**Kick-off: two-axis motion platform for racing simulators**

Builders of simulator cockpits want a platform that bolts under their seat and tilts it in pitch and roll with the game. They fit it into their own frames and sell the whole rig to home drivers, so it must drop in without changes to seat or cockpit.

**Motion and load**
- Rider up to 130 kg, on a 10 kg seat. The centre of mass lies about 250 mm above the seat's mounting face and 35 mm behind the middle of its bolts.
- ±10° in pitch and ±10° in roll, at 20°/s and 360°/s².
- If the power is cut, the seat must stay where it is.
- Sessions of two hours without a break, indoors, IP20.

**Fit**
- Seat: four M8 bolts, 356 mm across and 270 to 290 mm fore and aft.
- Cockpit: four M8 bolts, 512 mm across and 431 mm fore and aft.
- At most 600 mm wide, 530 mm long and 280 mm high when level, or the driver sits too high for the pedals.
- At most 30 kg, as it ships in one parcel.
- Mains of 110 to 240 V through a C14 inlet, 350 W at most. USB to the computer.

**Business**
- 1,000 a year.
- Parts and labour should stay near €900, so that we can sell to cockpit builders at about €1,400.

We are a mid-sized machine maker with our own turning, milling, grinding, laser cutting, folding, welding, printing and assembly. Our usual suppliers cast, mould, forge, stamp, extrude, coat, wind springs and make circuit boards, and we buy motion parts from catalogues.

Please come back with a layout, the load cases and a verdict on every target above.

---

**What the rider asks of the drives**

The seat's mounting face must stay low, so I put the pivot 50 mm below it. The centre of mass is then 300 mm above the pivot. At 10° the weight gives 140 × 9.81 × 0.3 × sin 10° = 72 N m. For acceleration I assume a radius of gyration of 0.25 m for the seated rider: 140 × (0.3² + 0.25²) × 6.3 = 134 N m. Together that is about 206 N m on either axis.

The pivot stands 34 mm behind the middle of the seat bolts, under the rider, so a level seat loads the drives very little.

**Two cranks and a universal joint**

Pitch and roll need two drives. A third would add heave, which nobody asks for, and another 4.1 kg of motor and reducer. The seat frame stands on a universal joint, and two links lift its front corners. Both up gives pitch; one up and one down gives roll. A single ball joint would be cheaper, but two links with ball ends don't stop the seat from turning about the upright axis. The universal joint does.

Upright spindles could replace the cranks. Motor and brake in line (105 mm), thrust bearings and coupling (45), nut (30), stroke (55) and two eyes (54) come to about 290 mm, which is over the height limit. Folding the motor alongside saves the height but adds a belt and a guide on each side, which the cost aim speaks against.

The drives could also lie across the box. Each is 259 mm from crank face to encoder, so back to back their cranks would reach 81 mm beyond the centres of the seat rails, which are at 178 mm. I lay them fore and aft instead, at 76 mm either side of the centre, with the joint in the channel between them.

**Torque and speed within 350 W**

The crank pin is 70 mm from the shaft. At 70 N m each link pushes 1,000 N. The links stand 159.5 mm ahead of the pivot and 146 mm to each side, so the pair gives 319 N m in pitch and 292 in roll. At the end of roll the rising side's lever shrinks to about 138 mm. Taken for both sides, that still leaves 277 N m against the 206 needed.

The motors must also speed up their own rotors. At 0.3 kg and 14 mm radius, each adds ½ × 0.3 × 0.014² × 256² = 1.9 kg m² at its crank, or 27 N m at 14 rad/s². The full demand is then 206 / 277 × 70 + 27 = 79 N m a crank. That is above the rated 70, but it comes where the seat reverses, and at low speed the drive gives 120 N m for a short time.

The mains limit picks the reducer. 70 N m at 70°/s is 85 W. A worm gear at about 50 % would take 171 W a side and use up the whole supply. A three-stage planetary reducer at 85 % takes 101 W, from a 125 W motor. At 256:1, 3,000 rpm becomes 70°/s.

A planetary reducer can be driven backwards, so each motor has a spring-applied 0.5 N m brake. It holds 0.5 × 256 / 0.85 = 150 N m at the crank; a fully tilted rider asks for about 20.

The reducer's own taper rollers carry the crank. Peak torque of 120 N m puts 1,714 N on the link, 68.5 mm ahead of the bearings' middle: 117 N m of tilt. With the brake slipping at the end of travel the link carries about 2,500 N and the tilt stays below 190 N m, against 250 allowed.

**Holding the crank and stopping it**

Four M6 screws of class 12.9 clamp crank and hub to the output flange and grip with 130 N m, above the motor's peak. Two 6 mm coiled pins, 29 mm apart, carry the brake's 150 N m alone: 5.2 kN each against 15. They give to hole scatter, so the pieces need no matching.

The controller keeps to ±25°. At ±26.5° a flag leaves an optical sensor, which stops the drive. At ±29° a lug on the hub meets an 8 mm stop plate.

**The joint and seat frame**

The worst load on the joint in use is both links pulling down at peak. With the seat level that is 3,430 N, plus 1,370 of rider and seat and 120 of springs, or 2,460 N on each pitch trunnion. Mid-bush is 5.6 mm from the collar and the neck is 11.4 mm thick, so the stress is 13.8 N m / 145 mm³ = 95 MPa. At the end of pitch the cranks' levers are shorter, and load and stress rise to about 2,800 N and 110 MPa. The cross is one piece of 42CrMo4 with ground 12 mm trunnions in composite bushes. Shims take up its end play.

Two 3 mm S355 channels form the seat rails, joined by a folded beam and a cross-member. Where the beam enters a rail, the rail's inner leg is cut away, and a 4 mm splice carries the load across.

Each link is a male and a female M12 rod end, screwed together and locked; this also levels the seat. Two tension springs pull the front down with about 61 N each. That closes the play in links and gears until the seat leans back or sideways by about 3°.

**A box for a thousand a year**

There are 37 cut sheet and plate forms. Press tools for them, or a die for a cast housing, would weigh heavily on 1,000 units, so all the sheet steel is laser cut and most of it folded. The skin is 1 mm, which helps the mass. Walls are 2 mm, and 4 mm plates back the front wall where the drives bolt on. Welding would warp the skin, so coated sheets are riveted. Pressed-in nuts and studs give threads where the sheet is too thin.

Only the hub, the cross and small sleeves and spacers are machined from bar; the plates are at most drilled, reamed, chamfered and tapped. Folded side panels hold the box 48 mm off the floor, which gives the two fans below the motors their air.

**Power, heat and wiring**

An enclosed 24 V, 14.6 A supply lies on two low brackets on the floor of the box. The board is in the nose, under a finned heat sink and a third fan. Each drive is held to 5.5 A; with brakes, fans and logic the total is 12.1 A. Braking can return up to 200 W, which two resistors turn into heat. They sit on the keels, the steel beams that carry the joint.

Mains runs from the inlet to a switch in the front cover and back to the supply. Two silicone combs hold the cores off the heat sink's fins. The brake's and the encoder's cables run below each motor, tied clear of the fan. An earth lead beside the joint reaches the seat frame.

**Order of assembly and service**

The front wall comes first, then the bottom with the supply, which is wired while its terminals are open. Drives, joint and rear wall follow, then cranks, nose and covers. The seat frame, links, springs and side panels go on last. Fans, board and the front cover with its switch come out by undoing screws. The shoulder covers are riveted, so changing a drive means drilling rivets.

**Check against the brief**

The model doesn't have the side guards that are called for below.

- Rider and acceleration: met by calculation on one axis at a time, with 79 N m a crank against a short peak of 120. Missed with both axes at full acceleration: at half tilt on each, one crank would need about 130 N m, so the controller then holds each axis to 300°/s². That takes about 112 N m, 17 for the weight and 95 for the acceleration. Is that good enough for your drivers? With only 8 N m to spare and the radius of gyration assumed, it must also be tried with a 130 kg rider, and lowered if the drives fall short.
- ±10°: met on each axis with the other level: full pitch turns the cranks by about 24° of their 25°, full roll by 21°. The axes share the cranks' travel, so full pitch and full roll can't be had together. Please tell me whether you need both at once; cranks, slots and stops would then have to be redrawn.
- 20°/s: met on one axis at a time, about 27°/s in pitch near the end of travel and more in roll. Missed with both axes at full speed: one crank would have to turn at 20 × (159.5 + 146) / 70 = 87°/s against 70. Each axis then gets about 16°/s near level and 15 at half tilt on each. Would your customers accept this? Otherwise I have to choose another reducer and motor.
- Seat held without power: met, 150 N m against about 20.
- Two-hour sessions: to be tested for motor and board temperature.
- IP20: met. The nose sides are threaded over the cranks, which takes a slot 13 mm wide, and a 12.5 mm ball would pass through that above the crank. So the slots are 13 mm wide only over the height of a level crank, and 10 mm above and below. A tilted crank leaves at most 10 mm of the wide part's height open, where the ball would need 11.
- Fingers: missed. They can be crushed at the cranks and links outside, so each side needs a guard that clears the full travel. A fixed lid has no room: the cranks' ends rise to about 130 mm above the underside of the box, and the rails come down to the same height. A bellows, or a skirt on the seat frame, has to be worked out and tried with a seat in place. The guards must be there before release, and add cost and mass.
- Seat and cockpit bolts: met. The rails' slots lie 356 mm apart and take 270 to 290 mm fore and aft; the holes in the panels' feet are 512 × 431 mm apart.
- Size: met, 546 × 473 × 250 mm over panels and screw heads.
- Mass: to be weighed. The specification says 28.5 kg: 28.3 for the parts and about 0.2 for the cables and the board's small parts. That is without the side guards, which together with the carton must stay under 1.5 kg.
- Mains voltage, C14 and USB: met. The supply takes 110 to 240 V, and the model has the inlet and a USB type B socket.
- 350 W: not shown yet, as the sum leaves only 8 W on an assumed loss. It has to be measured at the plug, and the drives' current limit reduced if it is exceeded. At 110 V the supply may lose 15 %, and 5.5 A a drive then makes (2 × 5.5 + 1.1) × 24 / 0.85 = 342 W. With 6.5 A a drive, short peaks would take some 375 W even at 10 % loss. The limit still covers 70 N m at full speed (5.2 A), but the peak torque of 120 N m ends at about a third of that speed.
- 1,000 a year: not shown. The processes need no large tools, but the hours for cutting, folding and assembly still have to be set against your capacity.
- €900: not costed. Two drives, catalogue reducers and folded sheet serve it, but parts, labour and guards have to be priced before release.
- Fatigue: to be tested. I estimate 185 MPa at the rail splices and 190 at the cross-member's front corners. S235 bears only about 180 in reversed bending, so the cross-member is of S355 like the rails, which bears about 245. Cut edges take some of that, hence the test. If they take more than a fifth, both places need thicker sheet.

design.py (build123d, millimetres) builds the pieces and their assembly, and ends with product, the parts list, where each made piece names the folder of its shop programs. Its other words: bodies: what moves as one, the first standing still; joins: how the copies of a body hold; joints: a tree, each at 0 in the pose drawn; stops: copies that meet at the end of a range; loops: pins that close a linkage; couples: gears, screws, belts and cables; springs: their two ends; cables: drawn only; order: each copy with the way it comes from, and how far; show: about six seconds of the product at work; stands: false if it is held, hung or bolted down; mounted: what a wall, door or bench holds; carries: the load of its use; yearly: how many are made in a year; spec: the ratings, loads, sizes and flows of such a product; drives: what moves each axis; tools: tool points with their payload. Part 1 of 4:

FILE: design.py
"""Two-axis under-seat motion platform: two gear motors tilt an H-shaped seat frame on a universal joint."""

import math
from functools import cache

from build123d import *


# Heights count from the underside of the box, y from its front wall; x is given for the right side.
SIDES = (-1, 1)
STAND = 48  # the side panels hold the box this far above the floor
SKIN_T, WALL_T, FRAME_T, PLATE_T, HEAVY_T = 1, 2, 3, 4, 8
CLEAR = {3: 3.4, 4: 4.5, 5: 5.5, 6: 6.6, 8: 9, 10: 10.5, 12: 12.5}  # clearance holes
RIVET_HOLE, STANDOFF_HOLE, STUD_HOLE = 3.3, 4.2, 4
SKIN_HOLE = 3.4  # ISO 15979 asks 3.3 to 3.4 for a 3.2 rivet, which swells to fill skin and tab
COATED_HOLE = 3.5  # in the backing sheets, which are coated all over: the powder closes it to 3.36 for the rivet
CLINCH_HOLE = {3: 4.2, 4: 5.4, 5: 6.4, 6: 8.7, 8: 10.5}  # self-clinching nuts
CLINCH_BODY = {3: (6.3, 1.5), 4: (7.9, 2), 5: (8.7, 2), 6: (11, 4), 8: (12.7, 5.5)}
SEAM, SLEEVE_EDGE, BORE_EDGE = 0.2, 0.3, 0.5

# Box
BOX_L = 253
CHINE, SIDE_LOW, SIDE_HIGH = (165, 0), (230, 39), (230, 96)
HUMP_OUT, HUMP_IN, CHANNEL = (110, 131), (50.5, 131), (33.5, 111)
SECTION = [(0, 0), CHINE, SIDE_LOW, SIDE_HIGH, HUMP_OUT, HUMP_IN, CHANNEL, (0, CHANNEL[1])]
BOTTOM, FLANK, SIDE, SHOULDER, HUMP, SLOPE, FLOOR = range(7)  # the faces between those corners
TAB_L, SIDE_TAB_L, RIVET_Y = 19, 36, 11
WALL_TABS = [(BOTTOM, 68, 135), (FLANK, 179, 219), (SHOULDER, 121, 215), (HUMP, 77, 103), (SLOPE, 38, 46)]
WALL_RIVET_X = {BOTTOM: (78, 126), FLANK: (188, 210), SHOULDER: (129, 171, 206), HUMP: (85,), SLOPE: (42,), FLOOR: (8, 20)}
SHOULDER_RIVET_X, SHOULDER_RIVET_Y, SHOULDER_STRIP = 157, (42, 125, 208), (148, 166)  # a row along each shoulder
SIDE_TAB_Z, MIDDLE_TAB_X, FLOOR_TAB_X = (45, 89), 43, 26
MOUNT_Y, MOUNT_Z, MOUNT_RIVET_Z = (24, 145.5, 228), 67, 15  # three M8 threads a side
TONGUE = [(59, 0), (38, 20)]  # of the nose tray, let into the bottom shell
BOTTOM_VENTS, BOTTOM_VENT_PITCH, BOTTOM_VENT, BOTTOM_VENT_Y = 19, 8.25, (45, 3.5), 148
HUMP_VENT, HUMP_VENT_X, HUMP_VENT_ROWS = (40, 3.5), 80, [(118, 8, 8), (223, 4, 6)]  # each row's middle, count and pitch
STRAP_Y, STRAP_LEG_Y, STRAP_LEG_H, STRAP_STUD_Y = (20, 202), (80, 156), 25, 108
STRAP_RIVET_Y = (26, 68, 195)
STIFFENER_X, STIFFENER_H, STIFFENER_RIVET_X, STIFFENER_RIVET_Y = (149, 164.5), 14, 154.5, (42, 126, 210)
DOOR_AT, DOOR, DOOR_WAIST, DOOR_SCREWS = (102, 146), (92, 127), 106, (83, 115)
DOOR_RINGS, DOOR_RING_W = (21, 29, 37), 4.5
FOAM, FOAM_CORNER, FOAM_X, FOAM_Y = (54, 80, 6), 4, 196, (65, 170)
INLET_AT, INLET_CUT, INLET_PITCH = (-123.5, 23), (27.5, 20), 40  # IEC 60320 C14, screwed
EARTH_AT, WALL_STUD_AT = (-123.5, 66), (-89, 35.5)  # earth studs in the bottom shell and the front wall
MAINS_CLIP_AT = (-85, 46)
GROMMET_D, GROMMET_Z, OVAL_L, OVAL_X = 16, (30, 68), 54, 51

# Drives
SHAFT_X, SHAFT_Z = 76, 82
SPIGOT_D, SPIGOT_PLAY = 15, 0.05  # the spigot of the reducer's output flange centres the hub
RATIO = 256
REDUCER_D, REDUCER_L, REDUCER_FLANGE, REDUCER_PILOT, REDUCER_PCD, REDUCER_REAR_PCD = 81, 104, (92, 54, 12), 50, 80, 71
OUTPUT_BEARING = (68, 38)  # two taper roller bearings 32008, back to back, carry the crank's overhang: 190 N m when the brake slips
MOTOR_SQUARE, MOTOR_L, MOTOR_HOLES, MOTOR_FLANGE, MOTOR_PILOT = 57, 80, 47.14, 6, 38.1  # NEMA 23 face
MOTOR_SHAFT, MOTOR_TAIL, MOTOR_FLAT, MOTOR_NOSE = 8, 6, 0.5, 20
BRAKE_D, BRAKE_L, BRAKE_PCD, BRAKE_DISC, BRAKE_PLATE, BRAKE_HUB = 46, 25, 40, 4, 2.5, (10.5, 8)
ENCODER_D, ENCODER_L, ENCODER_EARS, EAR_T = 28, 12, 37, 2.5
MOTOR_TIE, MOTOR_TIE_Y, MOTOR_TIE_TURN = (4.8, 1.3), 172, 20  # holds the brake's and the encoder's cable off the fan
REDUCER_Y = WALL_T + PLATE_T
MOTOR_Y = REDUCER_Y + REDUCER_L
BRAKE_Y = MOTOR_Y + MOTOR_L
ENCODER_Y = BRAKE_Y + BRAKE_L + PLATE_T
DRIVE_PLATE = [(34, 46), (105, 46), (116, 35), (156, 35), (166, 22), (185, 22), (185, 79), (158, 98), (104, 124), (52, 124), (42, 111.5), (34, 108)]
DRIVE_PLATE_SCREWS = [(124, 41.5), (152, 47), (145, 68), (153, 89)]
BULKHEAD_TABS = [(FLANK, 198, 219, 46), (SHOULDER, *SHOULDER_STRIP, 106)]
BULKHEAD_RIVETS = [(FLANK, 210, 148), *((SHOULDER, SHOULDER_RIVET_X, y) for y in SHOULDER_RIVET_Y[1:])]

# Cranks, links and springs
CRANK_Y, CRANK_H, CRANK_TAIL, CRANK_BOSS, CRANK_WINDOW = -24, 38, 28, 26, (26, 9)
CRANK_RANGE, LIMIT_ANGLE, STOP_ANGLE = 25, 26.5, 29  # the controller's range; the limit sensor, past which a drive halts in about a degree; the stops
# Four M6 12.9 at 16 N m draw crank and hub onto the reducer's output flange and grip with 130 N m; the dowels alone bear the brake's 150.
HUB_D, HUB_L, HUB_SCREWS, FLANGE_TAP = 38, 19, 20.5, 16
# The dowels are coiled spring pins, which give to the scatter of three pieces' holes: 5.2 kN each, against 15 kN in single shear.
DOWEL, DOWEL_PCD, DOWEL_WALL = (6, 35), 29, 1.5  # two run through the hub and reach 8 into crank and flange, in holes of H12
HUB_LUG, HUB_LUG_ROOT, HUB_LUG_CORNER = (32, 12, 8), 9, 1  # reach, width and length of the lug that meets the stops
STOP_R, STOP_NOTCH_R, STOP_SPAN, STOP_H = (25, 47), 33.5, 74, 74
STOP_PIN, STOP_PIN_PCD, STOP_PIN_ANGLE = (6, 14), 68, 56  # two spring pins take the lug's 5 kN into wall and drive plate
FLAG_SEAT, FLAG_HOLE, FLAG_SCREWS = HUB_D / 2 + 0.2, 3.2, [(-24, -4), (-21, -14)]  # the hub and two close holes locate the flag
FLAG_SECTORS = [(30, 95), (37, 2 * LIMIT_ANGLE), (38.5, STOP_ANGLE + 2)]  # radius and angle from its upright edge: for the screws, the limit sensor and the zero sensor
LINK_X, PIN_Z, EYE_Z = 146, 86.5, 180
BALL_D, BALL_W, EYE_W, SPACER_D, SPACER_L, WASHER_T = 22.2, 16, 12, 16, 3.5, 2.5  # ISO 12240-4 series K, M12
SMALL_WASHER_T = 2
MALE_EYE, MALE_L, FEMALE_EYE, FEMALE_L = 32, 60, 30, 50  # two rod ends and a lock nut make a link, by which the seat is levelled
LINK_Y = CRANK_Y - HEAVY_T / 2 - SMALL_WASHER_T - SPACER_L - BALL_W / 2
SPRING_X, SPRING_D, SPRING_WIRE, SPRING_COILS, SPRING_FREE, SPRING_LOOP = 188, 30, 2.8, 20, 110, 26.5  # 1.56 N/mm, 810 MPa in the loops at full roll
STUD_Y, STUD_Z, BOBBIN_L, BOBBIN_D, BOBBIN_CORE, BOBBIN_RIM = -20, 50.5, 12, 20, 15, 2
SLEEVE_PLAY = 0.5  # of the sleeve in the rail, whose legs the screw draws in
BRACKET_X, BRACKET_H, BRACKET_SCREW_X, BRACKET_PITCH, LUG_W = (167, 199), 56, 176, 40, 24
SPRING_L = round(math.hypot(LINK_Y - STUD_Y, EYE_Z - STUD_Z) + BOBBIN_CORE + SPRING_WIRE, 1)  # over its loops

# Universal joint
PIVOT_Y, PIVOT_Z, TILT = 118, 149, 10
PIN_D, BUSH_D, BUSH_FLANGE = 12, 14, (20, 1)
PIN_COLLAR, PIN_JOURNAL, PIN_RELIEF = (18, 2), 9.5, (2.5, 0.3, 0.4)  # of the cross's trunnions; the undercut is DIN 509 E: width, depth and radius
PIN_PLAY, PRESS = 0.02, 0.02
SHIM, END_PLAY = (18, 0.5), 0.1  # DIN 988 rings of 0.1 to 1 are picked at assembly to leave this play
CHEEK_X, CHEEK_R, CHEEK_FOOT = 21, 13.5, 64
CHEEK = [(74, CHEEK_FOOT), (172, CHEEK_FOOT), (172, 135), (134, 140)], [(102, 140), (74, 116)]
CHEEK_SCREWS, TIE_AT, TIE_D = (56, 20), (164, 127), 9
KEEL_Z, KEEL_H, KEEL_FLANGE, KEEL_SCREWS = 83, 42, 20, (19, 22)
KEEL_X = CHEEK_X + HEAVY_T + FRAME_T
BEAM_W, BEAM_PLAY, YOKE_SHIM = 56, 0.5, (74, 20, 172)  # the beam drops over the yoke with this play, which a shim of 0.2 to 0.8 then fills
BEAM_WINDOW, BEAM_WINDOW_X, CHEEK_WINDOW, KEEL_WINDOW, KEEL_WINDOW_Y = (42, 32), 120, (38, 26), (50, 18), 44
YOKE_SCREWS, YOKE_TIP, YOKE_EDGE = [(-30, 175), (0, 169), (30, 175)], 131, 11
YOKE_TONGUE = [(19, 158), (14.5, 140), (5, 124)]
YOKE_GAP = BEAM_W - 2 * (FRAME_T + HEAVY_T)
YOKE_SPACER_D, YOKE_SPIGOT, YOKE_SPACER_BORE = 14, (10, 6), 6.4  # three spacers tie the yoke plates together
THRUST = BUSH_FLANGE[1] + END_PLAY + SHIM[1] + PIN_COLLAR[1]
CROSS, CROSS_HOLLOW = (2 * (CHEEK_X - THRUST), YOKE_GAP - 2 * THRUST, 20), 6.5  # its body, with square arms and a radius between them

# Seat frame
SEAT_Z = 199
RAIL_X, RAIL_Y, RAIL_H = (160, 196), (-80, 246), 30
RAIL_END_H, RAIL_NOSE, RAIL_TAIL = 13, 30, 20  # the legs taper towards both ends
RAIL_GAP, RAIL_TAB = (88, 153), (141, 96, 146)  # the inner leg stays flat here and forms a tab
RAIL_NOTCH_X = 170  # the notches beside the tab end round
SPLICE_Y, SPLICE_H, SPLICE_STUD_Y, TENON = (35, 189), 23, (163, 180), (8, 183)  # a splice carries each inner leg across its gap; height and middle of the tenons
SPLICE_STUD, TENON_PLAY = (8, 20), (1, 0.1)  # flush studs; the mortises' play along the rail and in height
SEAT_SLOTS = [(-56, 14), (224, 25)]  # M8 seat bolts: middle and length
RAIL_HOLE_Y, RAIL_HOLE_Z = (-15, 15, 45, 194), EYE_Z
RAIL_TOP_SCREWS, RAIL_TAB_SCREWS, RAIL_SIDE_SCREWS = (175.5, (97, 116.5, 136)), (153, (109, 129)), (103, 123, 143)
MEMBER_Y, MEMBER_LIP, MEMBER_SIDE, MEMBER_BOLT_Y = 28, [(151, 172), (90, 176), (30, 178)], (37, 85), (45, 75)
MEMBER_REAR, MEMBER_REAR_Z, MEMBER_REAR_SCREW, MEMBER_HOLE = (62, 140.5), 172, 128, (133, 183, 8)
MEMBER_ROOT_R = 3  # the side tabs run into the web with this radius
MEMBER_SCREW_X, VENT_RIVET_X, VENT_RIVET_Y = (30, 90), (43, 128), (39, 84)
MEMBER_VENTS, MEMBER_VENT_PITCH, MEMBER_VENT, MEMBER_VENT_AT = 6, 6, (53, 3), (96.5, sum(VENT_RIVET_Y) / 2)
GUSSET = [(162.5, 172), (100, 172), (54, 163), (30, 159.5)]  # its end, under the rail's web
WING_X = 175  # the beam's end is longer from here outward
VENT_BACKING, BEAM_STUD_AT = (266, 55), (45, 184.5)  # the stud takes the seat frame's earth lead

# Nose
NOSE_X, NOSE_L, NOSE_TOP, NOSE_CHIN = 98, 102, 109.5, (56, 27.5)
TROUGH_FRONT, TROUGH_REAR_X, NOSE_HUMP_X = (40, 100.3), 33, 48.5
NOSE_TAB_L, NOSE_SCREW_X = 18, 88
COVER_SCREW_Z, TROUGH_SCREW = (48, 96), (32, 88)
NOSE_TOP_SCREWS = [(NOSE_SCREW_X, -83.5), (64, -13.5)]
CHIN_SCREW_Y, BELLY_SCREW_Y, TONGUE_SCREW = -82, -21, (35, 12.5)
NOSE_REAR_SCREW_Z = (25.5, 118)
CRANK_SLOT = (10, 51, 117.5)  # width, from z, to z
CRANK_PASS, CRANK_PASS_Y = (8, 63, 102), -20  # widens the slot to 13 where a side slides along its level crank; a 12.5 ball stays out at every angle
NOSE_SLIDE, NOSE_RELIEF = 3.5, (11, 3)  # a side slides along its crank this far off the wall, and two reliefs pass the reducer's screws
SWITCH_Z, SWITCH_HOLE = 69, 20
LAMPS, LAMP_PITCH, LAMP_Z, LAMP_D = 5, 5.25, 46, 3
USB_Y, USB = -80, (12, 11)  # USB type B socket
NOSE_FAN_Y, NOSE_RINGS, NOSE_RING_W = -64, (15, 21, 27), 3
NOSE_VENT_PITCH, NOSE_VENT, NOSE_VENT_Y, NOSE_CLIP_Y = 7, (17, 2.5), -19, -12
SERVICE_AT, SERVICE, SHUTTER_SCREW_Y = (29, -89), (30, 14), -74
BOND_AT, COVER_STUD_AT = (-82, 64), (-48, 78)  # earth points
SMALL_FAN, LARGE_FAN = (60, 15, 50, 29), (80, 25, 71.5, 35)  # frame, depth, hole pitch, hub

# Electrics
BOARD_X, BOARD_Y, BOARD_Z, BOARD_T = 95, (-98, -8), 38.4, 1.6
STANDOFF_L, BOARD_HOLE = 7, 3.2
BOARD_SCREWS, SINK_SCREWS = [(85, -66), (85, -21)], [(17.5, -62), (17.5, -19)]
TRAY_Y, TRAY_SCREW_Y, TRAY_SCREW_Z, TRAY_H, TRAY_NOTCHES = (-75, -13), (-65, -24), 25, 14.5, (-50, 9, 27, 79)
SINK_W, SINK_Y, SINK_H, SINK_BASE, SINK_FIN_X, SINK_FIN = 76, (-66, -15), 38, 5, (0, 11.7, 23.4, 36.3), (3.4, 1.8)
BRIDGE_AT, BRIDGE = (19, -40), (11, 15.9, 3.5)
COMB_Y, COMB_Z, COMB_T, COMB_SQUEEZE, COMB_THROAT = (-59, -21), (60, 85), 4, 0.2, 1.6  # two combs hold the mains cores off the fins
MAINS_D, EARTH_D, LOOP_X, LOOP_Y = 2.9, 2.2, 31, (-73.5, -92)  # the cores' service loops lie behind the front cover
SWITCH_TABS, SWITCH_DEPTH, RECEPTACLE, RECEPTACLE_REACH = (9, 7), 22, (7, 4, 11), 8.5
PLUG_Y = -42
HEAVY_PITCH, HEAVY_ROWS, HEAVY_HOLE, PEG = 4.2, (-43.1, -48.6), 1.8, (-35.8, 3)  # Mini-Fit pins, and the pegs' y and diameter
USB_LEGS = (87.2, 12, 2.3)  # x, pitch and hole of the socket's shell
PLUGS = {"power": (0, 9.6, 22, 10), "motor": (69, 13.8, 22, 10), "signal": (51, 17.9, 13, 4.8), "fan": (35, 5.9, 13, 4.8), "chopper": (-71, 5.4, 22, 10)}  # x, width, length, height
CHOPPER_Y = -86  # this plug lies across the board
FORK, FORK_SLOT, FORK_BEAM = (6, 13, 12.5), (5, 10.3), 10.3  # limit sensor: size, slot, and height of its beam
RESISTOR, RESISTOR_EARS, RESISTOR_HOLES, RESISTOR_PIN, RESISTOR_Y = (49, 14.2, 14.8), (28, 2.4), (39.7, 21.4), 8, 209  # the chopper's, on the keels
CUTOUT, CUTOUT_EARS, CUTOUT_HOLES, CUTOUT_TABS = (16, 10), (31, 0.8), 24, (9, 6.3, 9)  # a thermal cut-out behind each resistor; its tabs' pitch, width and length
SUPPLY, SUPPLY_Y, SUPPLY_Z, SUPPLY_HOLES, SUPPLY_RIVET_X = (115, 215, 30), 143, 11, (50, 150), 60
TERMINAL_X, TERMINAL_PITCH, TERMINAL_L = -49.75, 9.5, 17

# Side panels
PANEL_T, MOUNT_WASHER_T, PANEL_COLLAR = 2.5, 1.6, (16, 3)  # a collar seats each head, which stands off the panel
# The panel screws take 18 N m, 12 kN: 100 MPa under collar and washer, whose lands on panel, skin and tab are bare.
PANEL_X = SIDE_LOW[0] + MOUNT_WASHER_T + PANEL_T
PANEL_TOP, PANEL_KNEE, PANEL_HEEL, PANEL_TOE = 86, 47, (273, -21), 244
PANEL_TOP_Y, PANEL_FOOT_Y, PANEL_SPARE_Y = (-92, 264), (-146, 327), -54
FOOT_HOLE_X, FOOT_HOLE_Y, FOOT_HOLE_Z = 256, (-125, 306), -35  # M8 into the cockpit
BACKING, BACKING_Y, BACKING_RIVETS = (322, 67), 86, (102, 56)

X, Y, Z = Vector(1, 0, 0), Vector(0, 1, 0), Vector(0, 0, 1)
UP = (Align.CENTER, Align.CENTER, Align.MIN)
DOWN = (Align.CENTER, Align.CENTER, Align.MAX)


# ---------------------------------------------------------------- sketch and sheet metal features


def outline(corners, radii=0):
    """A flat face through the corners, each rounded by its radius as far as its edges allow."""
    points = [Vector(c) for c in corners]
    radii = radii if isinstance(radii, list) else [radii] * len(points)
    rounds = []
    for k, (p, r) in enumerate(zip(points, radii)):
        back, ahead = points[k - 1] - p, points[(k + 1) % len(points)] - p
        u, v = back.normalized(), ahead.normalized()
        half = math.radians(u.get_angle(v)) / 2
        if not r or half > math.radians(89.5):
            rounds.append([p])
            continue
        reach = min(r / math.tan(half), 0.45 * back.length, 0.45 * ahead.length)
        rounds.append([p + u * reach, p + (u + v).normalized() * reach * (1 - math.sin(half)) / math.cos(half), p + v * reach])
    edges = []
    for k, arc in enumerate(rounds):
        edges.append(Edge.make_line(rounds[k - 1][-1], arc[0]))
        if len(arc) == 3:
            edges.append(Edge.make_three_point_arc(*arc))
    return Face(Wire(edges))


def inset(points, t):
    """The open line through the points, moved t to its left."""
    points = [Vector(p) for p in points]
    normals = [Z.cross(b - a).normalized() for a, b in zip(points, points[1:])]
    return [p + (m + n) * t / (1 + m.dot(n)) for p, m, n in zip(points, normals[:1] + normals, normals + normals[-1:])]


def bent_section(points, t):
    """Section of a bent strip that lies left of the points; the inside radius of each bend is t."""
    points = [Vector(p) for p in points]
    left = [(b - a).cross(c - b).Z > 0 for a, b, c in zip(points, points[1:], points[2:])]
    near, far = [0, *(2 * t if turn else t for turn in left), 0], [0, *(t if turn else 2 * t for turn in left), 0]
    return outline((points + inset(points, t)[::-1]), near + far[::-1])


def area_normal(points):
    return sum((a.cross(b) for a, b in zip(points, points[1:] + points[:1])), Vector()).normalized()


def folded(t, inward, web, *legs, corner=2):
    """Sheet metal feature: a web and its legs, given by their corners on one face of the sheet, with the metal toward inward.
    A leg's first two corners are its bend line. Bends have an inside radius of t, and a relief where they end within an edge."""
    sheets = [([[Vector(p), corner] for p in web], Vector(inward).normalized())]
    bends = []
    for leg in legs:
        a, b, *rest = (Vector(p) for p in leg)
        choices = []
        for corners, normal in sheets:
            for k in range(len(corners)):
                p, q = corners[k][0], corners[(k + 1) % len(corners)][0]
                way = (q - p).normalized()
                first, last = sorted((a, b), key=lambda v: v.dot(way))
                if abs((a - p).dot(normal)) < 1e-3 and (b - a).cross(way).length < 1e-3 and (first - p).dot(way) > -1e-3 and (q - last).dot(way) > -1e-3:
                    choices.append(((a - p).cross(way).length, corners, normal, k, p, q, way, first, last))
        _, corners, normal, k, p, q, way, first, last = min(choices, key=lambda c: c[0])
        into_web = area_normal([c[0] for c in corners]).cross(way)
        into_leg = area_normal([a, b, *rest]).cross((b - a).normalized())
        angle = (-into_web).get_angle(into_leg)
        toward = 1 if into_leg.dot(normal) > 0 else -1
        radius = 2 * t if toward > 0 else t
        setback = radius * math.tan(math.radians(angle) / 2)
        ends = []
        for end, vertex, out in ((first, p, -way), (last, q, way)):
            ends.append([[end + into_web * setback, 0]])
            if (end - vertex).length > 1e-3:
                wide, deep = max(t, 1.5), end + into_web * (setback + max(0.75 * t, 1.5))
                ends[-1] += [[deep, wide / 2], [deep + out * wide, wide / 2], [p + way * (end - p).dot(way) + out * wide, 0]]
        turned = corners[k + 1 :] + corners[: k + 1]  # from q round to p
        corners[:] = turned[len(ends[1]) == 1 : len(turned) - (len(ends[0]) == 1)] + ends[0][::-1] + ends[1]
        hinge = into_leg.cross(into_web).normalized()
        sheets.append(([[a + into_leg * setback, 0], [b + into_leg * setback, 0], *([p, corner] for p in rest)], normal.rotate(Axis((0, 0, 0), hinge), angle)))
        root = [first + into_web * setback, last + into_web * setback]
        bends.append((outline(root + [v + normal * t for v in root[::-1]]), Axis(root[0] + normal * toward * radius, hinge), angle))
    plates = [Solid.extrude(outline([c[0] for c in corners], [c[1] for c in corners]), normal * t) for corners, normal in sheets]
    add(plates[0].fuse(*plates[1:], *(Solid.revolve(face, angle, axis) for face, axis, angle in bends), tol=1e-5))


def leg(a, b, reach):
    """A rectangular leg on the bend line a to b."""
    a, b = Vector(a), Vector(b)
    return [a, b, b + reach, a + reach]


def mirrored(half):
    """The corners of a right half, followed by those of the left."""
    return [*half, *[(-p[0], *p[1:]) for p in map(tuple, half[::-1]) if p[0]]]


def holes(places, d, deep):
    """Round holes under fasteners."""
    with Locations(*[place * Pos(0, 0, 0.5) for place in places]):
        Cylinder(d / 2, deep + 0.6, align=DOWN, mode=Mode.SUBTRACT)


def lead_ins(at, along, d):
    """Chamfers at both mouths of a reamed bore in heavy plate."""
    with Locations([spot(Vector(at) + along * s * HEAVY_T / 2, along * s) for s in SIDES]):
        Cone(d / 2 - BORE_EDGE, d / 2 + BORE_EDGE, 2 * BORE_EDGE, align=DOWN, mode=Mode.SUBTRACT)


def slots(face, count, pitch, size, t):
    """A row of vent slots on a face, each along its x."""
    with BuildSketch(face) as row:
        with GridLocations(0, pitch, 1, count):
            SlotOverall(*size)
    extrude(row.sketch, amount=t + 0.1, both=True, mode=Mode.SUBTRACT)


def grille(face, radii, width, t):
    """A fan guard: rings of four arcs, each ring turned against the next."""
    with BuildSketch(face) as guard:
        for k, r in enumerate(radii):
            span = 90 - math.degrees((width + 2.5) / r)
            for quarter in range(4):
                SlotArc(Edge.make_circle(r, start_angle=-span / 2, end_angle=span / 2), width, rotation=90 * quarter + 45 * k)
    extrude(guard.sketch, amount=t + 0.1, both=True, mode=Mode.SUBTRACT)


# ---------------------------------------------------------------- faces of the box and the nose


def spot(at, out):
    """Place of a fastener: on the face that it bears on, z pointing out of that face."""
    return Location(Plane(origin=at, z_dir=out))


def pair(at, out):
    """A fastener on the left and on the right."""
    at, out = Vector(at), Vector(out)
    return [spot((s * at.X, at.Y, at.Z), (s * out.X, out.Y, out.Z)) for s in SIDES]


def raised(places, by):
    return [place * Pos(0, 0, by) for place in places]


def under(places, depth):
    """Places on the far side of what is clamped, for nuts."""
    return [place * Pos(0, 0, -depth) * Rot(180, 0, 0) for place in places]


def on_box(face, x, y, depth=0):
    """A point on a face of the box, or depth under it, and the face's outward normal. On the upright side x is the height."""
    a, b = (Vector(p[0], y, p[1]) for p in SECTION[face : face + 2])
    out = Y.cross(b - a).normalized()
    return a + (b - a) * ((x - a.Z) / (b.Z - a.Z) if face == SIDE else (x - a.X) / (b.X - a.X)) - out * depth, out


def box_tab(face, start, end, y, reach):
    return leg(on_box(face, start, y, SKIN_T)[0], on_box(face, end, y, SKIN_T)[0], Y * reach)


def left_and_right(corners):
    return [[Vector(s * p[0], p[1], p[2]) for p in map(tuple, corners)] for s in SIDES]


def sloping(front, rear):
    """A face that runs straight across, through two points (y, z); its normal points up."""
    return Plane(origin=(0, *front), x_dir=X, z_dir=X.cross(Vector(0, *rear) - Vector(0, *front)))


def on_slope(face, x, y, depth=0):
    """The point of such a face above (x, y), or depth under it."""
    return Vector(x, y, face.origin.Z - ((y - face.origin.Y) * face.z_dir.Y + depth) / face.z_dir.Z)


WALL = [(p.X, p.Y) for p in inset(SECTION, SKIN_T)]  # the walls' outline, inside the skin
NOSE_Y = SKIN_T - NOSE_L  # back of the front cover
NOSE_HUMP = sloping((-NOSE_L, NOSE_TOP), (0, HUMP_IN[1]))
TROUGH = sloping((NOSE_Y, TROUGH_FRONT[1]), (0, CHANNEL[1]))
CHIN = sloping((-NOSE_L, NOSE_CHIN[1]), (-NOSE_CHIN[0], 0))
PANEL_SLOPE = Vector(PANEL_X - PANEL_HEEL[0], 0, PANEL_KNEE - PANEL_HEEL[1]).normalized()
PANEL_FACE = Plane(origin=((PANEL_X + PANEL_HEEL[0]) / 2, BACKING_Y, (PANEL_KNEE + PANEL_HEEL[1]) / 2), x_dir=Y, z_dir=Y.cross(PANEL_SLOPE))
BOARD_TOP = BOARD_Z + BOARD_T
SINK_Z = BOARD_TOP + BRIDGE[2]
CORE_X, TAB_Z = SINK_FIN_X[1] / 2, [SWITCH_Z + s * SWITCH_TABS[1] / 2 for s in SIDES]
TRAY_Z = BOARD_Z - STANDOFF_L + WALL_T
BEAM_Y = (PIVOT_Y - BEAM_W / 2, PIVOT_Y + BEAM_W / 2 + BEAM_PLAY)
BEAM_Z = SEAT_Z - FRAME_T
SPLICE_X = RAIL_X[0] + FRAME_T
CRANK_FRONT, CRANK_REAR = CRANK_Y - HEAVY_T / 2, CRANK_Y + HEAVY_T / 2


def on_axis(side, y):
    """A place on a drive's axis: z points to the rear, y up."""
    return Location(Plane(origin=(side * SHAFT_X, y, SHAFT_Z), x_dir=-X, z_dir=Y))


def on_shafts(y):
    """Places on both axes with x pointing inboard: the left one is turned half round."""
    return [on_axis(s, y) * Rot(0, 0, 90 - 90 * s) for s in SIDES]


def facing(side, x, y, z):
    """Place of a flat piece that serves both sides: the left one is turned over."""
    return Pos(side * x, y, z) * Rot(0, 0, 0 if side > 0 else 180)


def square(pitch_x, pitch_y):
    return [(sx * pitch_x / 2, sy * pitch_y / 2) for sx in SIDES for sy in SIDES]


def circle(pcd, angles):
    return [(pcd / 2 * math.cos(math.radians(a)), pcd / 2 * math.sin(math.radians(a))) for a in angles]


REDUCER_HOLES, BRAKE_HOLES, DOWEL_HOLES = circle(REDUCER_PCD, (30, 150, 210, 330)), circle(BRAKE_PCD, (90, 210, 330)), circle(DOWEL_PCD, (0, 180))
STOP_HOLES = [(x, z) for x, z in REDUCER_HOLES if x > 0]
STOP_PIN_HOLES = circle(STOP_PIN_PCD, (-STOP_PIN_ANGLE, STOP_PIN_ANGLE))
RESISTOR_EAR_AT = [(s * RESISTOR_HOLES[0] / 2, s * RESISTOR_HOLES[1] / 2) for s in SIDES]
RESISTOR_SEAT = Location(Plane(origin=(KEEL_X - FRAME_T, RESISTOR_Y, 0), x_dir=Y, z_dir=-X))  # on a keel
CUTOUT_SEAT, CUTOUT_EAR_AT = RESISTOR_SEAT * Pos(0, 0, -FRAME_T) * Rot(180, 0, 0), [(0, s * CUTOUT_HOLES / 2) for s in SIDES]
FORK_AT = (round(SHAFT_X - (SHAFT_Z - BOARD_TOP - FORK_BEAM) * math.tan(math.radians(LIMIT_ANGLE)), 1), CRANK_REAR + WALL_T / 2)


def turned_over(z):
    """Places of a piece whose left copy is the right one upside down."""
    return [Pos(0, 0, z) * Rot(0, 0 if s > 0 else 180, 0) for s in SIDES]


# ---------------------------------------------------------------- where the fasteners go


def wall_rivets(y):
    return [p for face, xs in WALL_RIVET_X.items() for x in xs for p in pair(*on_box(face, x, y))]


def right(places):
    return [p for p in places if p.position.X > 0]


def left(places):
    return [p for p in places if p.position.X < 0]


def of_side(side, places):
    return right(places) if side > 0 else left(places)


def low(places):
    """Those in the bottom shell."""
    return [p for p in places if p.position.Z < SIDE_LOW[1]]


def high(places):
    """Those in the top covers."""
    return [p for p in places if p.position.Z > SIDE_LOW[1]]


FRONT_RIVETS = wall_rivets(RIVET_Y) + pair((TONGUE_SCREW[0], SIDE_TAB_L - 10, 0), -Z) + pair(*on_box(SHOULDER, SHOULDER_RIVET_X, SHOULDER_RIVET_Y[0]))
REAR_RIVETS = wall_rivets(BOX_L - RIVET_Y) + pair((27, BOX_L - RIVET_Y, 0), -Z)
MID_RIVETS = [p for face, x, y in BULKHEAD_RIVETS for p in pair(*on_box(face, x, y))]
STRAP_RIVETS = [p for y in STRAP_RIVET_Y for p in pair(*on_box(FLOOR, WALL_RIVET_X[FLOOR][0], y))]
STIFFENER_RIVETS = [p for y in STIFFENER_RIVET_Y for p in pair((STIFFENER_RIVET_X, y, 0), -Z)]
SUPPLY_BRACKET_Y = [SUPPLY_Y + s * SUPPLY_HOLES[1] / 2 for s in SIDES]
SUPPLY_RIVETS = [p for y in SUPPLY_BRACKET_Y for p in pair((SUPPLY_RIVET_X, y, 0), -Z)]
MOUNTS = [pair(*on_box(SIDE, MOUNT_Z, y)) for y in MOUNT_Y]
MOUNT_RIVETS = [[p for s in SIDES for p in pair(*on_box(SIDE, MOUNT_Z + s * MOUNT_RIVET_Z, y))] for y in MOUNT_Y]
BACKING_HOLES = [((k - 1.5) * BACKING_RIVETS[0], s * BACKING_RIVETS[1] / 2) for k in range(4) for s in SIDES]
PANEL_RIVETS = [p for at in BACKING_HOLES for p in pair(PANEL_FACE.from_local_coords(at), PANEL_FACE.z_dir)]
PANEL_SCREWS = [p for y in MOUNT_Y for p in pair((PANEL_X, y, MOUNT_Z), X)]

PLATE_SCREWS = [p for x, z in DRIVE_PLATE_SCREWS for p in pair((x, 0, z), -Y)]
REDUCER_SCREWS = [p for x, z in STOP_HOLES for p in pair((SHAFT_X + x, 0, SHAFT_Z + z), -Y)]
STOP_SCREWS = [p for x, z in STOP_HOLES for p in pair((SHAFT_X - x, -HEAVY_T, SHAFT_Z + z), -Y)]
STOP_PINS = [p for x, z in STOP_PIN_HOLES for p in pair((SHAFT_X - x, -HEAVY_T, SHAFT_Z + z), -Y)]
MOTOR_SCREWS = [on_axis(s, MOTOR_Y + MOTOR_FLANGE) * Pos(*at) for s in SIDES for at in square(MOTOR_HOLES, MOTOR_HOLES)]
BULKHEAD_SCREWS = [p for x, z in circle(REDUCER_REAR_PCD, (0, 90, 270)) for p in pair((SHAFT_X + x, MOTOR_Y + WALL_T, SHAFT_Z + z), Y)]
BRAKE_SCREWS = [on_axis(s, ENCODER_Y) * Pos(*at) for s in SIDES for at in BRAKE_HOLES]
ENCODER_SCREWS = [on_axis(s, ENCODER_Y + EAR_T) * Pos(*at) for s in SIDES for at in circle(ENCODER_EARS, (0, 180))]
CRANK_SCREWS = [p for x, z in square(HUB_SCREWS, HUB_SCREWS) for p in pair((SHAFT_X + x, CRANK_FRONT, SHAFT_Z + z), -Y)]
FLAG_FIXINGS = [p for x, z in FLAG_SCREWS for p in pair((SHAFT_X + x, CRANK_REAR + WALL_T, SHAFT_Z + z), Y)]
DOWELS = [p for x, z in DOWEL_HOLES for p in pair((SHAFT_X + x, CRANK_FRONT + DOWEL[1], SHAFT_Z + z), -Y)]
BRACKET_SCREWS = [p for s in SIDES for p in pair((BRACKET_SCREW_X, -PLATE_T, STUD_Z + s * BRACKET_PITCH / 2), -Y)]
KEEL_FRONT_SCREWS, KEEL_REAR_SCREWS = ([p for s in SIDES for p in pair((KEEL_SCREWS[0], y, KEEL_Z + s * KEEL_SCREWS[1] / 2), out)] for y, out in ((0, -Y), (BOX_L, Y)))
KEEL_FIXINGS = KEEL_FRONT_SCREWS + KEEL_REAR_SCREWS
CHEEK_FIXINGS, STRAP_SCREWS = ([p for s in SIDES for p in pair((KEEL_X, PIVOT_Y + s * CHEEK_SCREWS[0] / 2, KEEL_Z + row * CHEEK_SCREWS[1] / 2), X)] for row in SIDES)
RESISTOR_SCREWS = [keel * RESISTOR_SEAT * Pos(*at, RESISTOR_EARS[1]) for keel in turned_over(KEEL_Z) for at in RESISTOR_EAR_AT]
CUTOUT_SCREWS = [keel * CUTOUT_SEAT * Pos(*at, CUTOUT_EARS[1]) for keel in turned_over(KEEL_Z) for at in CUTOUT_EAR_AT]
PITCH_PINS, ROLL_PINS = ([Pos(0, PIVOT_Y, PIVOT_Z) * spot(axis * s * size / 2, axis * s) for s in SIDES] for axis, size in zip((X, Y), CROSS))
TIE_SCREW = [spot((-CHEEK_X - HEAVY_T, *TIE_AT), -X)]
INLET = Location(Plane(origin=(INLET_AT[0], 0, INLET_AT[1]), x_dir=X, z_dir=-Y))
INLET_SCREWS = [INLET * Pos(s * INLET_PITCH / 2, 0, 3) for s in SIDES]
EARTH_STUD = [spot((*EARTH_AT, 0), -Z)]
WALL_STUD = [spot((WALL_STUD_AT[0], 0, WALL_STUD_AT[1]), -Y)]
WALL_GROMMETS = [spot((0, 0, z), -Y) for z in GROMMET_Z]
STRAP_STUD = [spot((0, STRAP_STUD_Y, CHANNEL[1] - SKIN_T - WALL_T), -Z)]
CLIP_STUD = [spot((*MAINS_CLIP_AT, 0), -Z)]
SUPPLY_SCREWS = [spot((x, SUPPLY_Y + y, SUPPLY_Z - WALL_T), -Z) for x, y in square(*SUPPLY_HOLES)]
DOOR_FIXINGS = [p for x, y in square(*DOOR_SCREWS) for p in pair((DOOR_AT[0] + x, DOOR_AT[1] + y, -SKIN_T), -Z)]
FAN_STUDS = [spot((s * DOOR_AT[0] + k * LARGE_FAN[2] / 2, DOOR_AT[1] + k * LARGE_FAN[2] / 2, -SKIN_T), -Z) for s in SIDES for k in SIDES]

COVER_SCREWS = [p for z in COVER_SCREW_Z for p in pair((NOSE_SCREW_X, -NOSE_L, z), -Y)]
TROUGH_SCREWS = pair((TROUGH_SCREW[0], -NOSE_L, TROUGH_SCREW[1]), -Y)
HUMP_FRONT_SCREWS, HUMP_REAR_SCREWS = (pair(on_slope(NOSE_HUMP, *at), NOSE_HUMP.z_dir) for at in NOSE_TOP_SCREWS)
CHIN_SCREWS = pair(on_slope(CHIN, NOSE_SCREW_X, CHIN_SCREW_Y), -CHIN.z_dir) + pair((NOSE_SCREW_X, BELLY_SCREW_Y, 0), -Z)
TONGUE_SCREWS = pair((*TONGUE_SCREW, 0), -Z)
SHUTTER_SCREW = [spot(on_slope(CHIN, 0, SHUTTER_SCREW_Y), -CHIN.z_dir)]
NOSE_SCREWS = [p for z in NOSE_REAR_SCREW_Z for p in pair((NOSE_SCREW_X, -WALL_T, z), -Y)]
TRAY_SCREWS = [p for y in TRAY_SCREW_Y for p in pair((NOSE_X, y, TRAY_SCREW_Z), X)]
BOND_SCREW = [spot((-NOSE_X, *BOND_AT), -X)]
COVER_STUD = [spot((COVER_STUD_AT[0], -NOSE_L, COVER_STUD_AT[1]), -Y)]
NOSE_FAN = Location(Plane(origin=on_slope(TROUGH, 0, NOSE_FAN_Y), x_dir=X, z_dir=TROUGH.z_dir))
NOSE_FAN_SCREWS = [NOSE_FAN * Pos(*at) for at in square(SMALL_FAN[2], SMALL_FAN[2])]
CLIP_REACH, CLIP_T, CLIP_BORE = 10, 3, 6
NOSE_CLIP_SCREW = [Location(Plane(origin=on_slope(TROUGH, 0, NOSE_CLIP_Y), x_dir=TROUGH.y_dir, z_dir=TROUGH.z_dir))]
BOARD_FIXINGS = [p for at in BOARD_SCREWS for p in pair((*at, BOARD_TOP), Z)]
SINK_FIXINGS = [p for at in SINK_SCREWS for p in pair((*at, SINK_Z + SINK_BASE), Z)]
STANDOFFS = [Pos(p.position.X, p.position.Y, BOARD_Z - STANDOFF_L) for p in BOARD_FIXINGS + SINK_FIXINGS]

YOKE_FIXINGS = [spot((x, BEAM_Y[0], z), -Y) if x else spot((x, BEAM_Y[1], z), Y) for x, z in YOKE_SCREWS]  # the middle bolt has its nut in front
YOKE_TIP_SCREWS = [spot((0, BEAM_Y[0], YOKE_TIP), -Y)]
BEAM_STUD = [spot((BEAM_STUD_AT[0], BEAM_Y[1] - FRAME_T, BEAM_STUD_AT[1]), -Y)]
MEMBER_SCREWS = [p for x in MEMBER_SCREW_X for y in RAIL_TAB_SCREWS[1] for p in pair((x, y, SEAT_Z), Z)]
MEMBER_REAR_SCREWS = pair((MEMBER_REAR_SCREW, BEAM_Y[1] + FRAME_T, RAIL_HOLE_Z), Y)
MEMBER_BOLTS = [p for y in MEMBER_BOLT_Y for p in pair((RAIL_X[0] - FRAME_T, y, RAIL_HOLE_Z), -X)]
SPLICE_STUDS = [p for y in SPLICE_STUD_Y for p in pair((RAIL_X[0], y, RAIL_HOLE_Z), -X)]
RAIL_TOP_FIXINGS = [p for x, ys in (RAIL_TOP_SCREWS, RAIL_TAB_SCREWS) for y in ys for p in pair((x, y, SEAT_Z), Z)]
RAIL_SIDE_FIXINGS = [p for y in RAIL_SIDE_SCREWS for p in pair((RAIL_X[1], y, RAIL_HOLE_Z), X)]
RAIL_SCREWS = RAIL_TOP_FIXINGS + RAIL_SIDE_FIXINGS
VENT_RIVETS = [p for x in VENT_RIVET_X for y in VENT_RIVET_Y for p in pair((x, y, SEAT_Z), Z)]
CRANK_PINS = pair((LINK_X, LINK_Y - BALL_W / 2, PIN_Z), -Y)
RAIL_PINS = pair((LINK_X - BALL_W / 2, LINK_Y, EYE_Z), -X)
SPRING_STUDS = pair((BRACKET_X[1] - PLATE_T - BOBBIN_L, STUD_Y, STUD_Z), -X)


# ---------------------------------------------------------------- box


def wall_blank(y, way, middle_tab, *more):
    """A wall with the tabs that the skin is riveted to, folded toward the inside of the box."""
    tabs = [box_tab(face, a, b, y, way * TAB_L) for face, a, b in WALL_TABS] + [box_tab(SIDE, *SIDE_TAB_Z, y, way * SIDE_TAB_L)]
    middle = [box_tab(BOTTOM, -MIDDLE_TAB_X, MIDDLE_TAB_X, y, way * middle_tab), box_tab(FLOOR, -FLOOR_TAB_X, FLOOR_TAB_X, y, way * TAB_L)]
    folded(WALL_T, Y * way, mirrored([(x, y, z) for x, z in WALL[1:-1]]), *middle, *(t for tab in [*tabs, *more] for t in left_and_right(tab)))


def make_front_wall():
    x, y = NOSE_TOP_SCREWS[1]
    root, tip = (on_slope(NOSE_HUMP, 0, at, SKIN_T + WALL_T) for at in (0, y - 6.5))
    with BuildPart() as wall:
        wall_blank(0, 1, SIDE_TAB_L, leg(root + X * (x - 7), root + X * (x + 7), tip - root))
        for strip in left_and_right(box_tab(SHOULDER, *SHOULDER_STRIP, TAB_L, SHOULDER_RIVET_Y[0] + 7 - TAB_L)):
            inward = area_normal(strip) * (1 if strip[0].X < 0 else -1)
            extrude(outline(strip, [0, 0, 2, 2]), amount=WALL_T, dir=inward)
        with BuildSketch(Plane.XZ):
            with Locations([(s * SHAFT_X, SHAFT_Z) for s in SIDES]):
                Circle(HUB_D / 2 + 1.5)
            with Locations([(s * OVAL_X, GROMMET_Z[0]) for s in SIDES]):
                SlotOverall(OVAL_L, GROMMET_D)
            with Locations(INLET_AT):
                RectangleRounded(*INLET_CUT, 2)
        extrude(amount=-WALL_T, mode=Mode.SUBTRACT)
        holes(WALL_GROMMETS, GROMMET_D, WALL_T)
        holes(FRONT_RIVETS + MOUNT_RIVETS[0], RIVET_HOLE, SKIN_T + WALL_T)
        holes(MOUNTS[0], CLINCH_HOLE[8], SKIN_T + WALL_T)
        holes(REDUCER_SCREWS + raised(STOP_SCREWS, -HEAVY_T) + KEEL_FRONT_SCREWS, CLEAR[6], WALL_T)
        holes(BRACKET_SCREWS, CLEAR[8], PLATE_T + WALL_T)
        holes(PLATE_SCREWS, CLEAR[5], WALL_T)
        holes(NOSE_SCREWS + HUMP_REAR_SCREWS + TONGUE_SCREWS, CLINCH_HOLE[4], 2 * WALL_T)
        holes(INLET_SCREWS, CLINCH_HOLE[3], 3 + WALL_T)
        holes(WALL_STUD, STUD_HOLE, WALL_T)
        holes(STOP_PINS, STOP_PIN[0], HEAVY_T + WALL_T)
    return wall.part


def make_rear_wall():
    with BuildPart() as wall:
        wall_blank(BOX_L, -1, TAB_L)
        holes(REAR_RIVETS + MOUNT_RIVETS[2], RIVET_HOLE, SKIN_T + WALL_T)
        holes(MOUNTS[2], CLINCH_HOLE[8], SKIN_T + WALL_T)
        holes(KEEL_REAR_SCREWS, CLEAR[6], WALL_T)
    return wall.part

def make_right_bulkhead():  # carries the tail of the reducer and the middle side thread
    foot = on_box(FLANK, 190, MOTOR_Y, SKIN_T)[0]
    web = [(36, 45), (60, 45), (64, 39), (160, 39), (foot.X, foot.Z), *WALL[2:5], (56, WALL[4][1]), (36, 106)]
    tabs = [box_tab(face, a, b, MOTOR_Y, reach) for face, a, b, reach in BULKHEAD_TABS]
    with BuildPart() as bulkhead:
        folded(WALL_T, Y, [(x, MOTOR_Y, z) for x, z in web], *tabs, box_tab(SIDE, *SIDE_TAB_Z, MOTOR_Y, BULKHEAD_TABS[0][3]))
        with BuildSketch(Plane(on_axis(1, MOTOR_Y))):
            RectangleRounded(MOTOR_SQUARE + 1, MOTOR_SQUARE + 1, 3)
            with Locations((-92, -10)):
                RectangleRounded(70, 40, 12)  # air and cables pass here
        extrude(amount=WALL_T, mode=Mode.SUBTRACT)
        holes(right(BULKHEAD_SCREWS), CLEAR[5], WALL_T)
        holes(right(MID_RIVETS + MOUNT_RIVETS[1]), RIVET_HOLE, SKIN_T + WALL_T)
        holes(right(MOUNTS[1]), CLINCH_HOLE[8], SKIN_T + WALL_T)
    return bulkhead.part


def other_hand(part):
    with BuildPart() as hand:
        add(part.mirror(Plane.YZ))
    return hand.part


def make_left_bulkhead():
    return other_hand(make_right_bulkhead())


def make_bottom_shell():
    rim = on_box(FLANK, SIDE_LOW[0] - SKIN_T, 0)[0]
    with BuildPart() as shell:
        with BuildSketch(Plane.XZ):
            add(bent_section(mirrored([(rim.X, rim.Z), CHINE])[::-1], SKIN_T))
        extrude(amount=-BOX_L)
        with BuildSketch():
            add(outline(mirrored([(x + SEAM, y + SEAM * bool(y)) for x, y in TONGUE])))
            with Locations([(s * DOOR_AT[0], DOOR_AT[1]) for s in SIDES]):
                RectangleRounded(LARGE_FAN[0] + 2, LARGE_FAN[0] + 2, 4)
        extrude(amount=SKIN_T, mode=Mode.SUBTRACT)
        slots(Plane(origin=(0, BOTTOM_VENT_Y, 0)), BOTTOM_VENTS, BOTTOM_VENT_PITCH, BOTTOM_VENT, SKIN_T)
        holes(low(FRONT_RIVETS + MID_RIVETS + REAR_RIVETS), SKIN_HOLE, SKIN_T)
        holes(STIFFENER_RIVETS + SUPPLY_RIVETS, RIVET_HOLE, SKIN_T)
        holes(DOOR_FIXINGS, CLINCH_HOLE[4], 2 * SKIN_T)
        holes(EARTH_STUD + CLIP_STUD, STUD_HOLE, SKIN_T)
    return shell.part


def make_right_cover():
    (front, _), (rear, _) = CHEEK[0][:2]
    with BuildPart() as cover:
        with BuildSketch(Plane.XZ):
            add(bent_section([SIDE_LOW, *SECTION[3:-1], (SEAM / 2, CHANNEL[1])], SKIN_T))
        extrude(amount=-BOX_L)
        with BuildSketch(Plane.XY.offset(CHANNEL[1])):
            with Locations((0, (front + rear) / 2)):
                Rectangle(2 * (CHEEK_X + HEAVY_T) + 1, rear - front + 1)
        extrude(amount=-SKIN_T, mode=Mode.SUBTRACT)
        for y, count, pitch in HUMP_VENT_ROWS:
            slots(Plane(origin=(HUMP_VENT_X, y, HUMP_IN[1])), count, pitch, HUMP_VENT, SKIN_T)
        holes(right(high(FRONT_RIVETS + MID_RIVETS + REAR_RIVETS) + STRAP_RIVETS + sum(MOUNT_RIVETS, [])), SKIN_HOLE, SKIN_T)
        holes(right(sum(MOUNTS, [])), CLEAR[10], SKIN_T)
    return cover.part


def make_left_cover():
    return other_hand(make_right_cover())


def make_seam_strap():  # a channel between the cheeks: it joins the covers and leads the joint's side and yaw loads into them
    top = CHANNEL[1] - SKIN_T
    side = leg((CHEEK_X, STRAP_LEG_Y[0], top), (CHEEK_X, STRAP_LEG_Y[1], top), -Z * STRAP_LEG_H)
    with BuildPart() as strap:
        folded(WALL_T, -Z, mirrored([(CHEEK_X, y, top) for y in STRAP_Y]), *left_and_right(side), corner=3)
        holes(STRAP_STUD, STUD_HOLE, WALL_T)
        holes(STRAP_RIVETS, RIVET_HOLE, SKIN_T + WALL_T)
        holes(STRAP_SCREWS, CLEAR[6], FRAME_T + HEAVY_T + WALL_T)
    return strap.part


def make_stiffener():
    front, middle, rear = STIFFENER_RIVET_Y
    with BuildPart() as stiffener:
        with BuildSketch(Plane.XZ):
            add(bent_section([(STIFFENER_X[0], SKIN_T), (STIFFENER_X[1], SKIN_T), (STIFFENER_X[1], SKIN_T + STIFFENER_H)], WALL_T))
        extrude(amount=(rear - front) / 2 + 7, both=True)
        holes([spot((STIFFENER_RIVET_X, y - middle, 0), -Z) for y in STIFFENER_RIVET_Y], RIVET_HOLE, SKIN_T + WALL_T)
    return stiffener.part


def make_supply_bracket():  # lifts the supply off the vent slots
    foot, top = SUPPLY_RIVET_X + 7, SUPPLY_Z - WALL_T
    with BuildPart() as bracket:
        with BuildSketch(Plane.XZ):
            add(bent_section(mirrored([(foot, SKIN_T), (foot - 19, SKIN_T), (foot - 30, top)])[::-1], WALL_T))
        extrude(amount=9, both=True)
        holes(pair((SUPPLY_RIVET_X, 0, 0), -Z), RIVET_HOLE, SKIN_T + WALL_T)
        holes(pair((SUPPLY_HOLES[0] / 2, 0, top), -Z), CLEAR[4], WALL_T)
    return bracket.part


def make_fan_door():
    x, y, waist = DOOR[0] / 2, DOOR[1] / 2, DOOR_WAIST / 2
    end = mirrored([(x, y), (x - 13, y), (x - 24, waist)])
    with BuildPart() as door:
        with BuildSketch():
            add(outline(end + [(-a, -b) for a, b in end], 2))
            with GridLocations(*DOOR_SCREWS, 2, 2):
                Circle(CLEAR[4] / 2, mode=Mode.SUBTRACT)
            with Locations([(s * LARGE_FAN[2] / 2, s * LARGE_FAN[2] / 2) for s in SIDES]):
                Circle(STUD_HOLE / 2, mode=Mode.SUBTRACT)
        extrude(amount=-SKIN_T)
        grille(Plane.XY, DOOR_RINGS, DOOR_RING_W, SKIN_T)
    return door.part


def make_foam_pad():
    with BuildPart() as pad:
        with BuildSketch():
            RectangleRounded(FOAM[0], FOAM[1], FOAM_CORNER)
        extrude(amount=-FOAM[2])
    return pad.part


def make_drive_plate():  # doubles the front wall under reducer and spring bracket
    with BuildPart() as plate:
        with BuildSketch(Plane.XZ):
            add(outline(DRIVE_PLATE, 4))
            with Locations((SHAFT_X, SHAFT_Z)):
                Circle((REDUCER_PILOT + 0.3) / 2, mode=Mode.SUBTRACT)
            with Locations((NOSE_SCREW_X, NOSE_REAR_SCREW_Z[1] + 5)):  # clears a clinch nut of the wall
                SlotOverall(20, 10, rotation=90, mode=Mode.SUBTRACT)
            for places, d in ((BRACKET_SCREWS, CLEAR[8]), (REDUCER_SCREWS + STOP_SCREWS, CLEAR[6]), (PLATE_SCREWS, CLEAR[5]), (STOP_PINS, STOP_PIN[0])):
                with Locations([(p.position.X, p.position.Z) for p in right(places)]):
                    Circle(d / 2, mode=Mode.SUBTRACT)
        extrude(amount=PLATE_T / 2, both=True)
    return plate.part


def make_spring_bracket():
    inner, outer = BRACKET_X
    base = [(inner, 0, -BRACKET_H / 2), (inner + 18, 0, -BRACKET_H / 2), (outer - 10, 0, -LUG_W / 2), (outer, 0, -LUG_W / 2)]
    lug = leg(base[-1], (outer, 0, LUG_W / 2), Y * (STUD_Y - LUG_W / 2))
    with BuildPart() as bracket:
        folded(PLATE_T, -Y, base + [(x, y, -z) for x, y, z in base[::-1]], lug, corner=9)
        holes([spot((BRACKET_SCREW_X, 0, s * BRACKET_PITCH / 2), Y) for s in SIDES], CLEAR[8], PLATE_T)
        holes([spot((outer, STUD_Y, 0), X)], CLEAR[10], PLATE_T)
    return bracket.part


def make_right_panel():
    (front, rear), (toe_front, toe_rear), (heel, heel_z) = PANEL_TOP_Y, PANEL_FOOT_Y, PANEL_HEEL
    top = leg((PANEL_X, front, PANEL_KNEE), (PANEL_X, rear, PANEL_KNEE), Z * (PANEL_TOP - PANEL_KNEE))
    skirt = leg((heel, toe_front, heel_z), (heel, toe_rear, heel_z), -Z * (STAND + heel_z))
    foot = leg(skirt[3], skirt[2], X * (PANEL_TOE - heel))
    with BuildPart() as panel:
        folded(PANEL_T, -PANEL_FACE.z_dir, [top[0], top[1], skirt[1], skirt[0]], top, skirt, foot, corner=7)
        holes(right(PANEL_SCREWS) + [spot((PANEL_X, PANEL_SPARE_Y, MOUNT_Z), X)], CLEAR[8], PANEL_T)
        holes([spot((FOOT_HOLE_X, y, -STAND), -Z) for y in FOOT_HOLE_Y] + [spot((heel, y, FOOT_HOLE_Z), X) for y in FOOT_HOLE_Y], CLEAR[8], PANEL_T)
        holes(right(PANEL_RIVETS), RIVET_HOLE, PANEL_T)
    return panel.part


def make_left_panel():
    return other_hand(make_right_panel())


def make_backing_plate():
    with BuildPart() as plate:
        with BuildSketch():
            RectangleRounded(*BACKING, 2)
            with Locations(BACKING_HOLES):
                Circle(COATED_HOLE / 2, mode=Mode.SUBTRACT)
        extrude(amount=-SKIN_T)
    return plate.part


# ---------------------------------------------------------------- nose


def nose_side(side):
    """A side of the nose, with its tabs folded inward."""
    x, inward = side * NOSE_X, -X * side
    top = lambda y: on_slope(NOSE_HUMP, x, y, SKIN_T)
    chin = lambda y: on_slope(CHIN, x, y, -SKIN_T)
    knee = inset([(-NOSE_L, NOSE_CHIN[1]), (-NOSE_CHIN[0], 0), (0, 0)], SKIN_T)[1]
    lines = [((x, NOSE_Y, z - 7), (x, NOSE_Y, z + 6.5)) for z in COVER_SCREW_Z] + [((x, 0, z - 6.5), (x, 0, z + 6)) for z in NOSE_REAR_SCREW_Z]
    lines += [(top(NOSE_TOP_SCREWS[0][1] - 7.5), top(NOSE_TOP_SCREWS[0][1] + 8)), (chin(CHIN_SCREW_Y - 5.5), chin(CHIN_SCREW_Y + 9.5))]
    lines += [((x, BELLY_SCREW_Y - 8, SKIN_T), (x, BELLY_SCREW_Y + 8, SKIN_T))]
    with BuildPart() as plate:
        folded(WALL_T, inward, [(x, 0, SKIN_T), (x, knee.X, SKIN_T), chin(NOSE_Y), top(NOSE_Y), top(0)], *(leg(a, b, inward * NOSE_TAB_L) for a, b in lines), corner=1)
        with BuildSketch(Plane.YZ.offset(x)):
            for middle, (wide, bottom, upper) in ((CRANK_Y, CRANK_SLOT), (CRANK_PASS_Y, CRANK_PASS)):
                with Locations((middle, (bottom + upper) / 2)):
                    RectangleRounded(wide, upper - bottom, 1.5)
            with Locations([(0, SHAFT_Z + z) for _, z in STOP_HOLES]):
                RectangleRounded(2 * NOSE_RELIEF[1], NOSE_RELIEF[0], 1)
            if side > 0:
                with Locations((USB_Y, BOARD_TOP + USB[1] / 2)):
                    RectangleRounded(USB[0] + 1, USB[1] + 1, 0.5)
        extrude(amount=-side * WALL_T, mode=Mode.SUBTRACT)
        holes(of_side(side, TRAY_SCREWS + BOND_SCREW + NOSE_SCREWS), CLEAR[4], WALL_T)
        holes(of_side(side, COVER_SCREWS + HUMP_FRONT_SCREWS + CHIN_SCREWS), CLINCH_HOLE[4], SKIN_T + WALL_T)
    return plate.part


def make_right_nose_side():
    return nose_side(1)


def make_left_nose_side():
    return nose_side(-1)
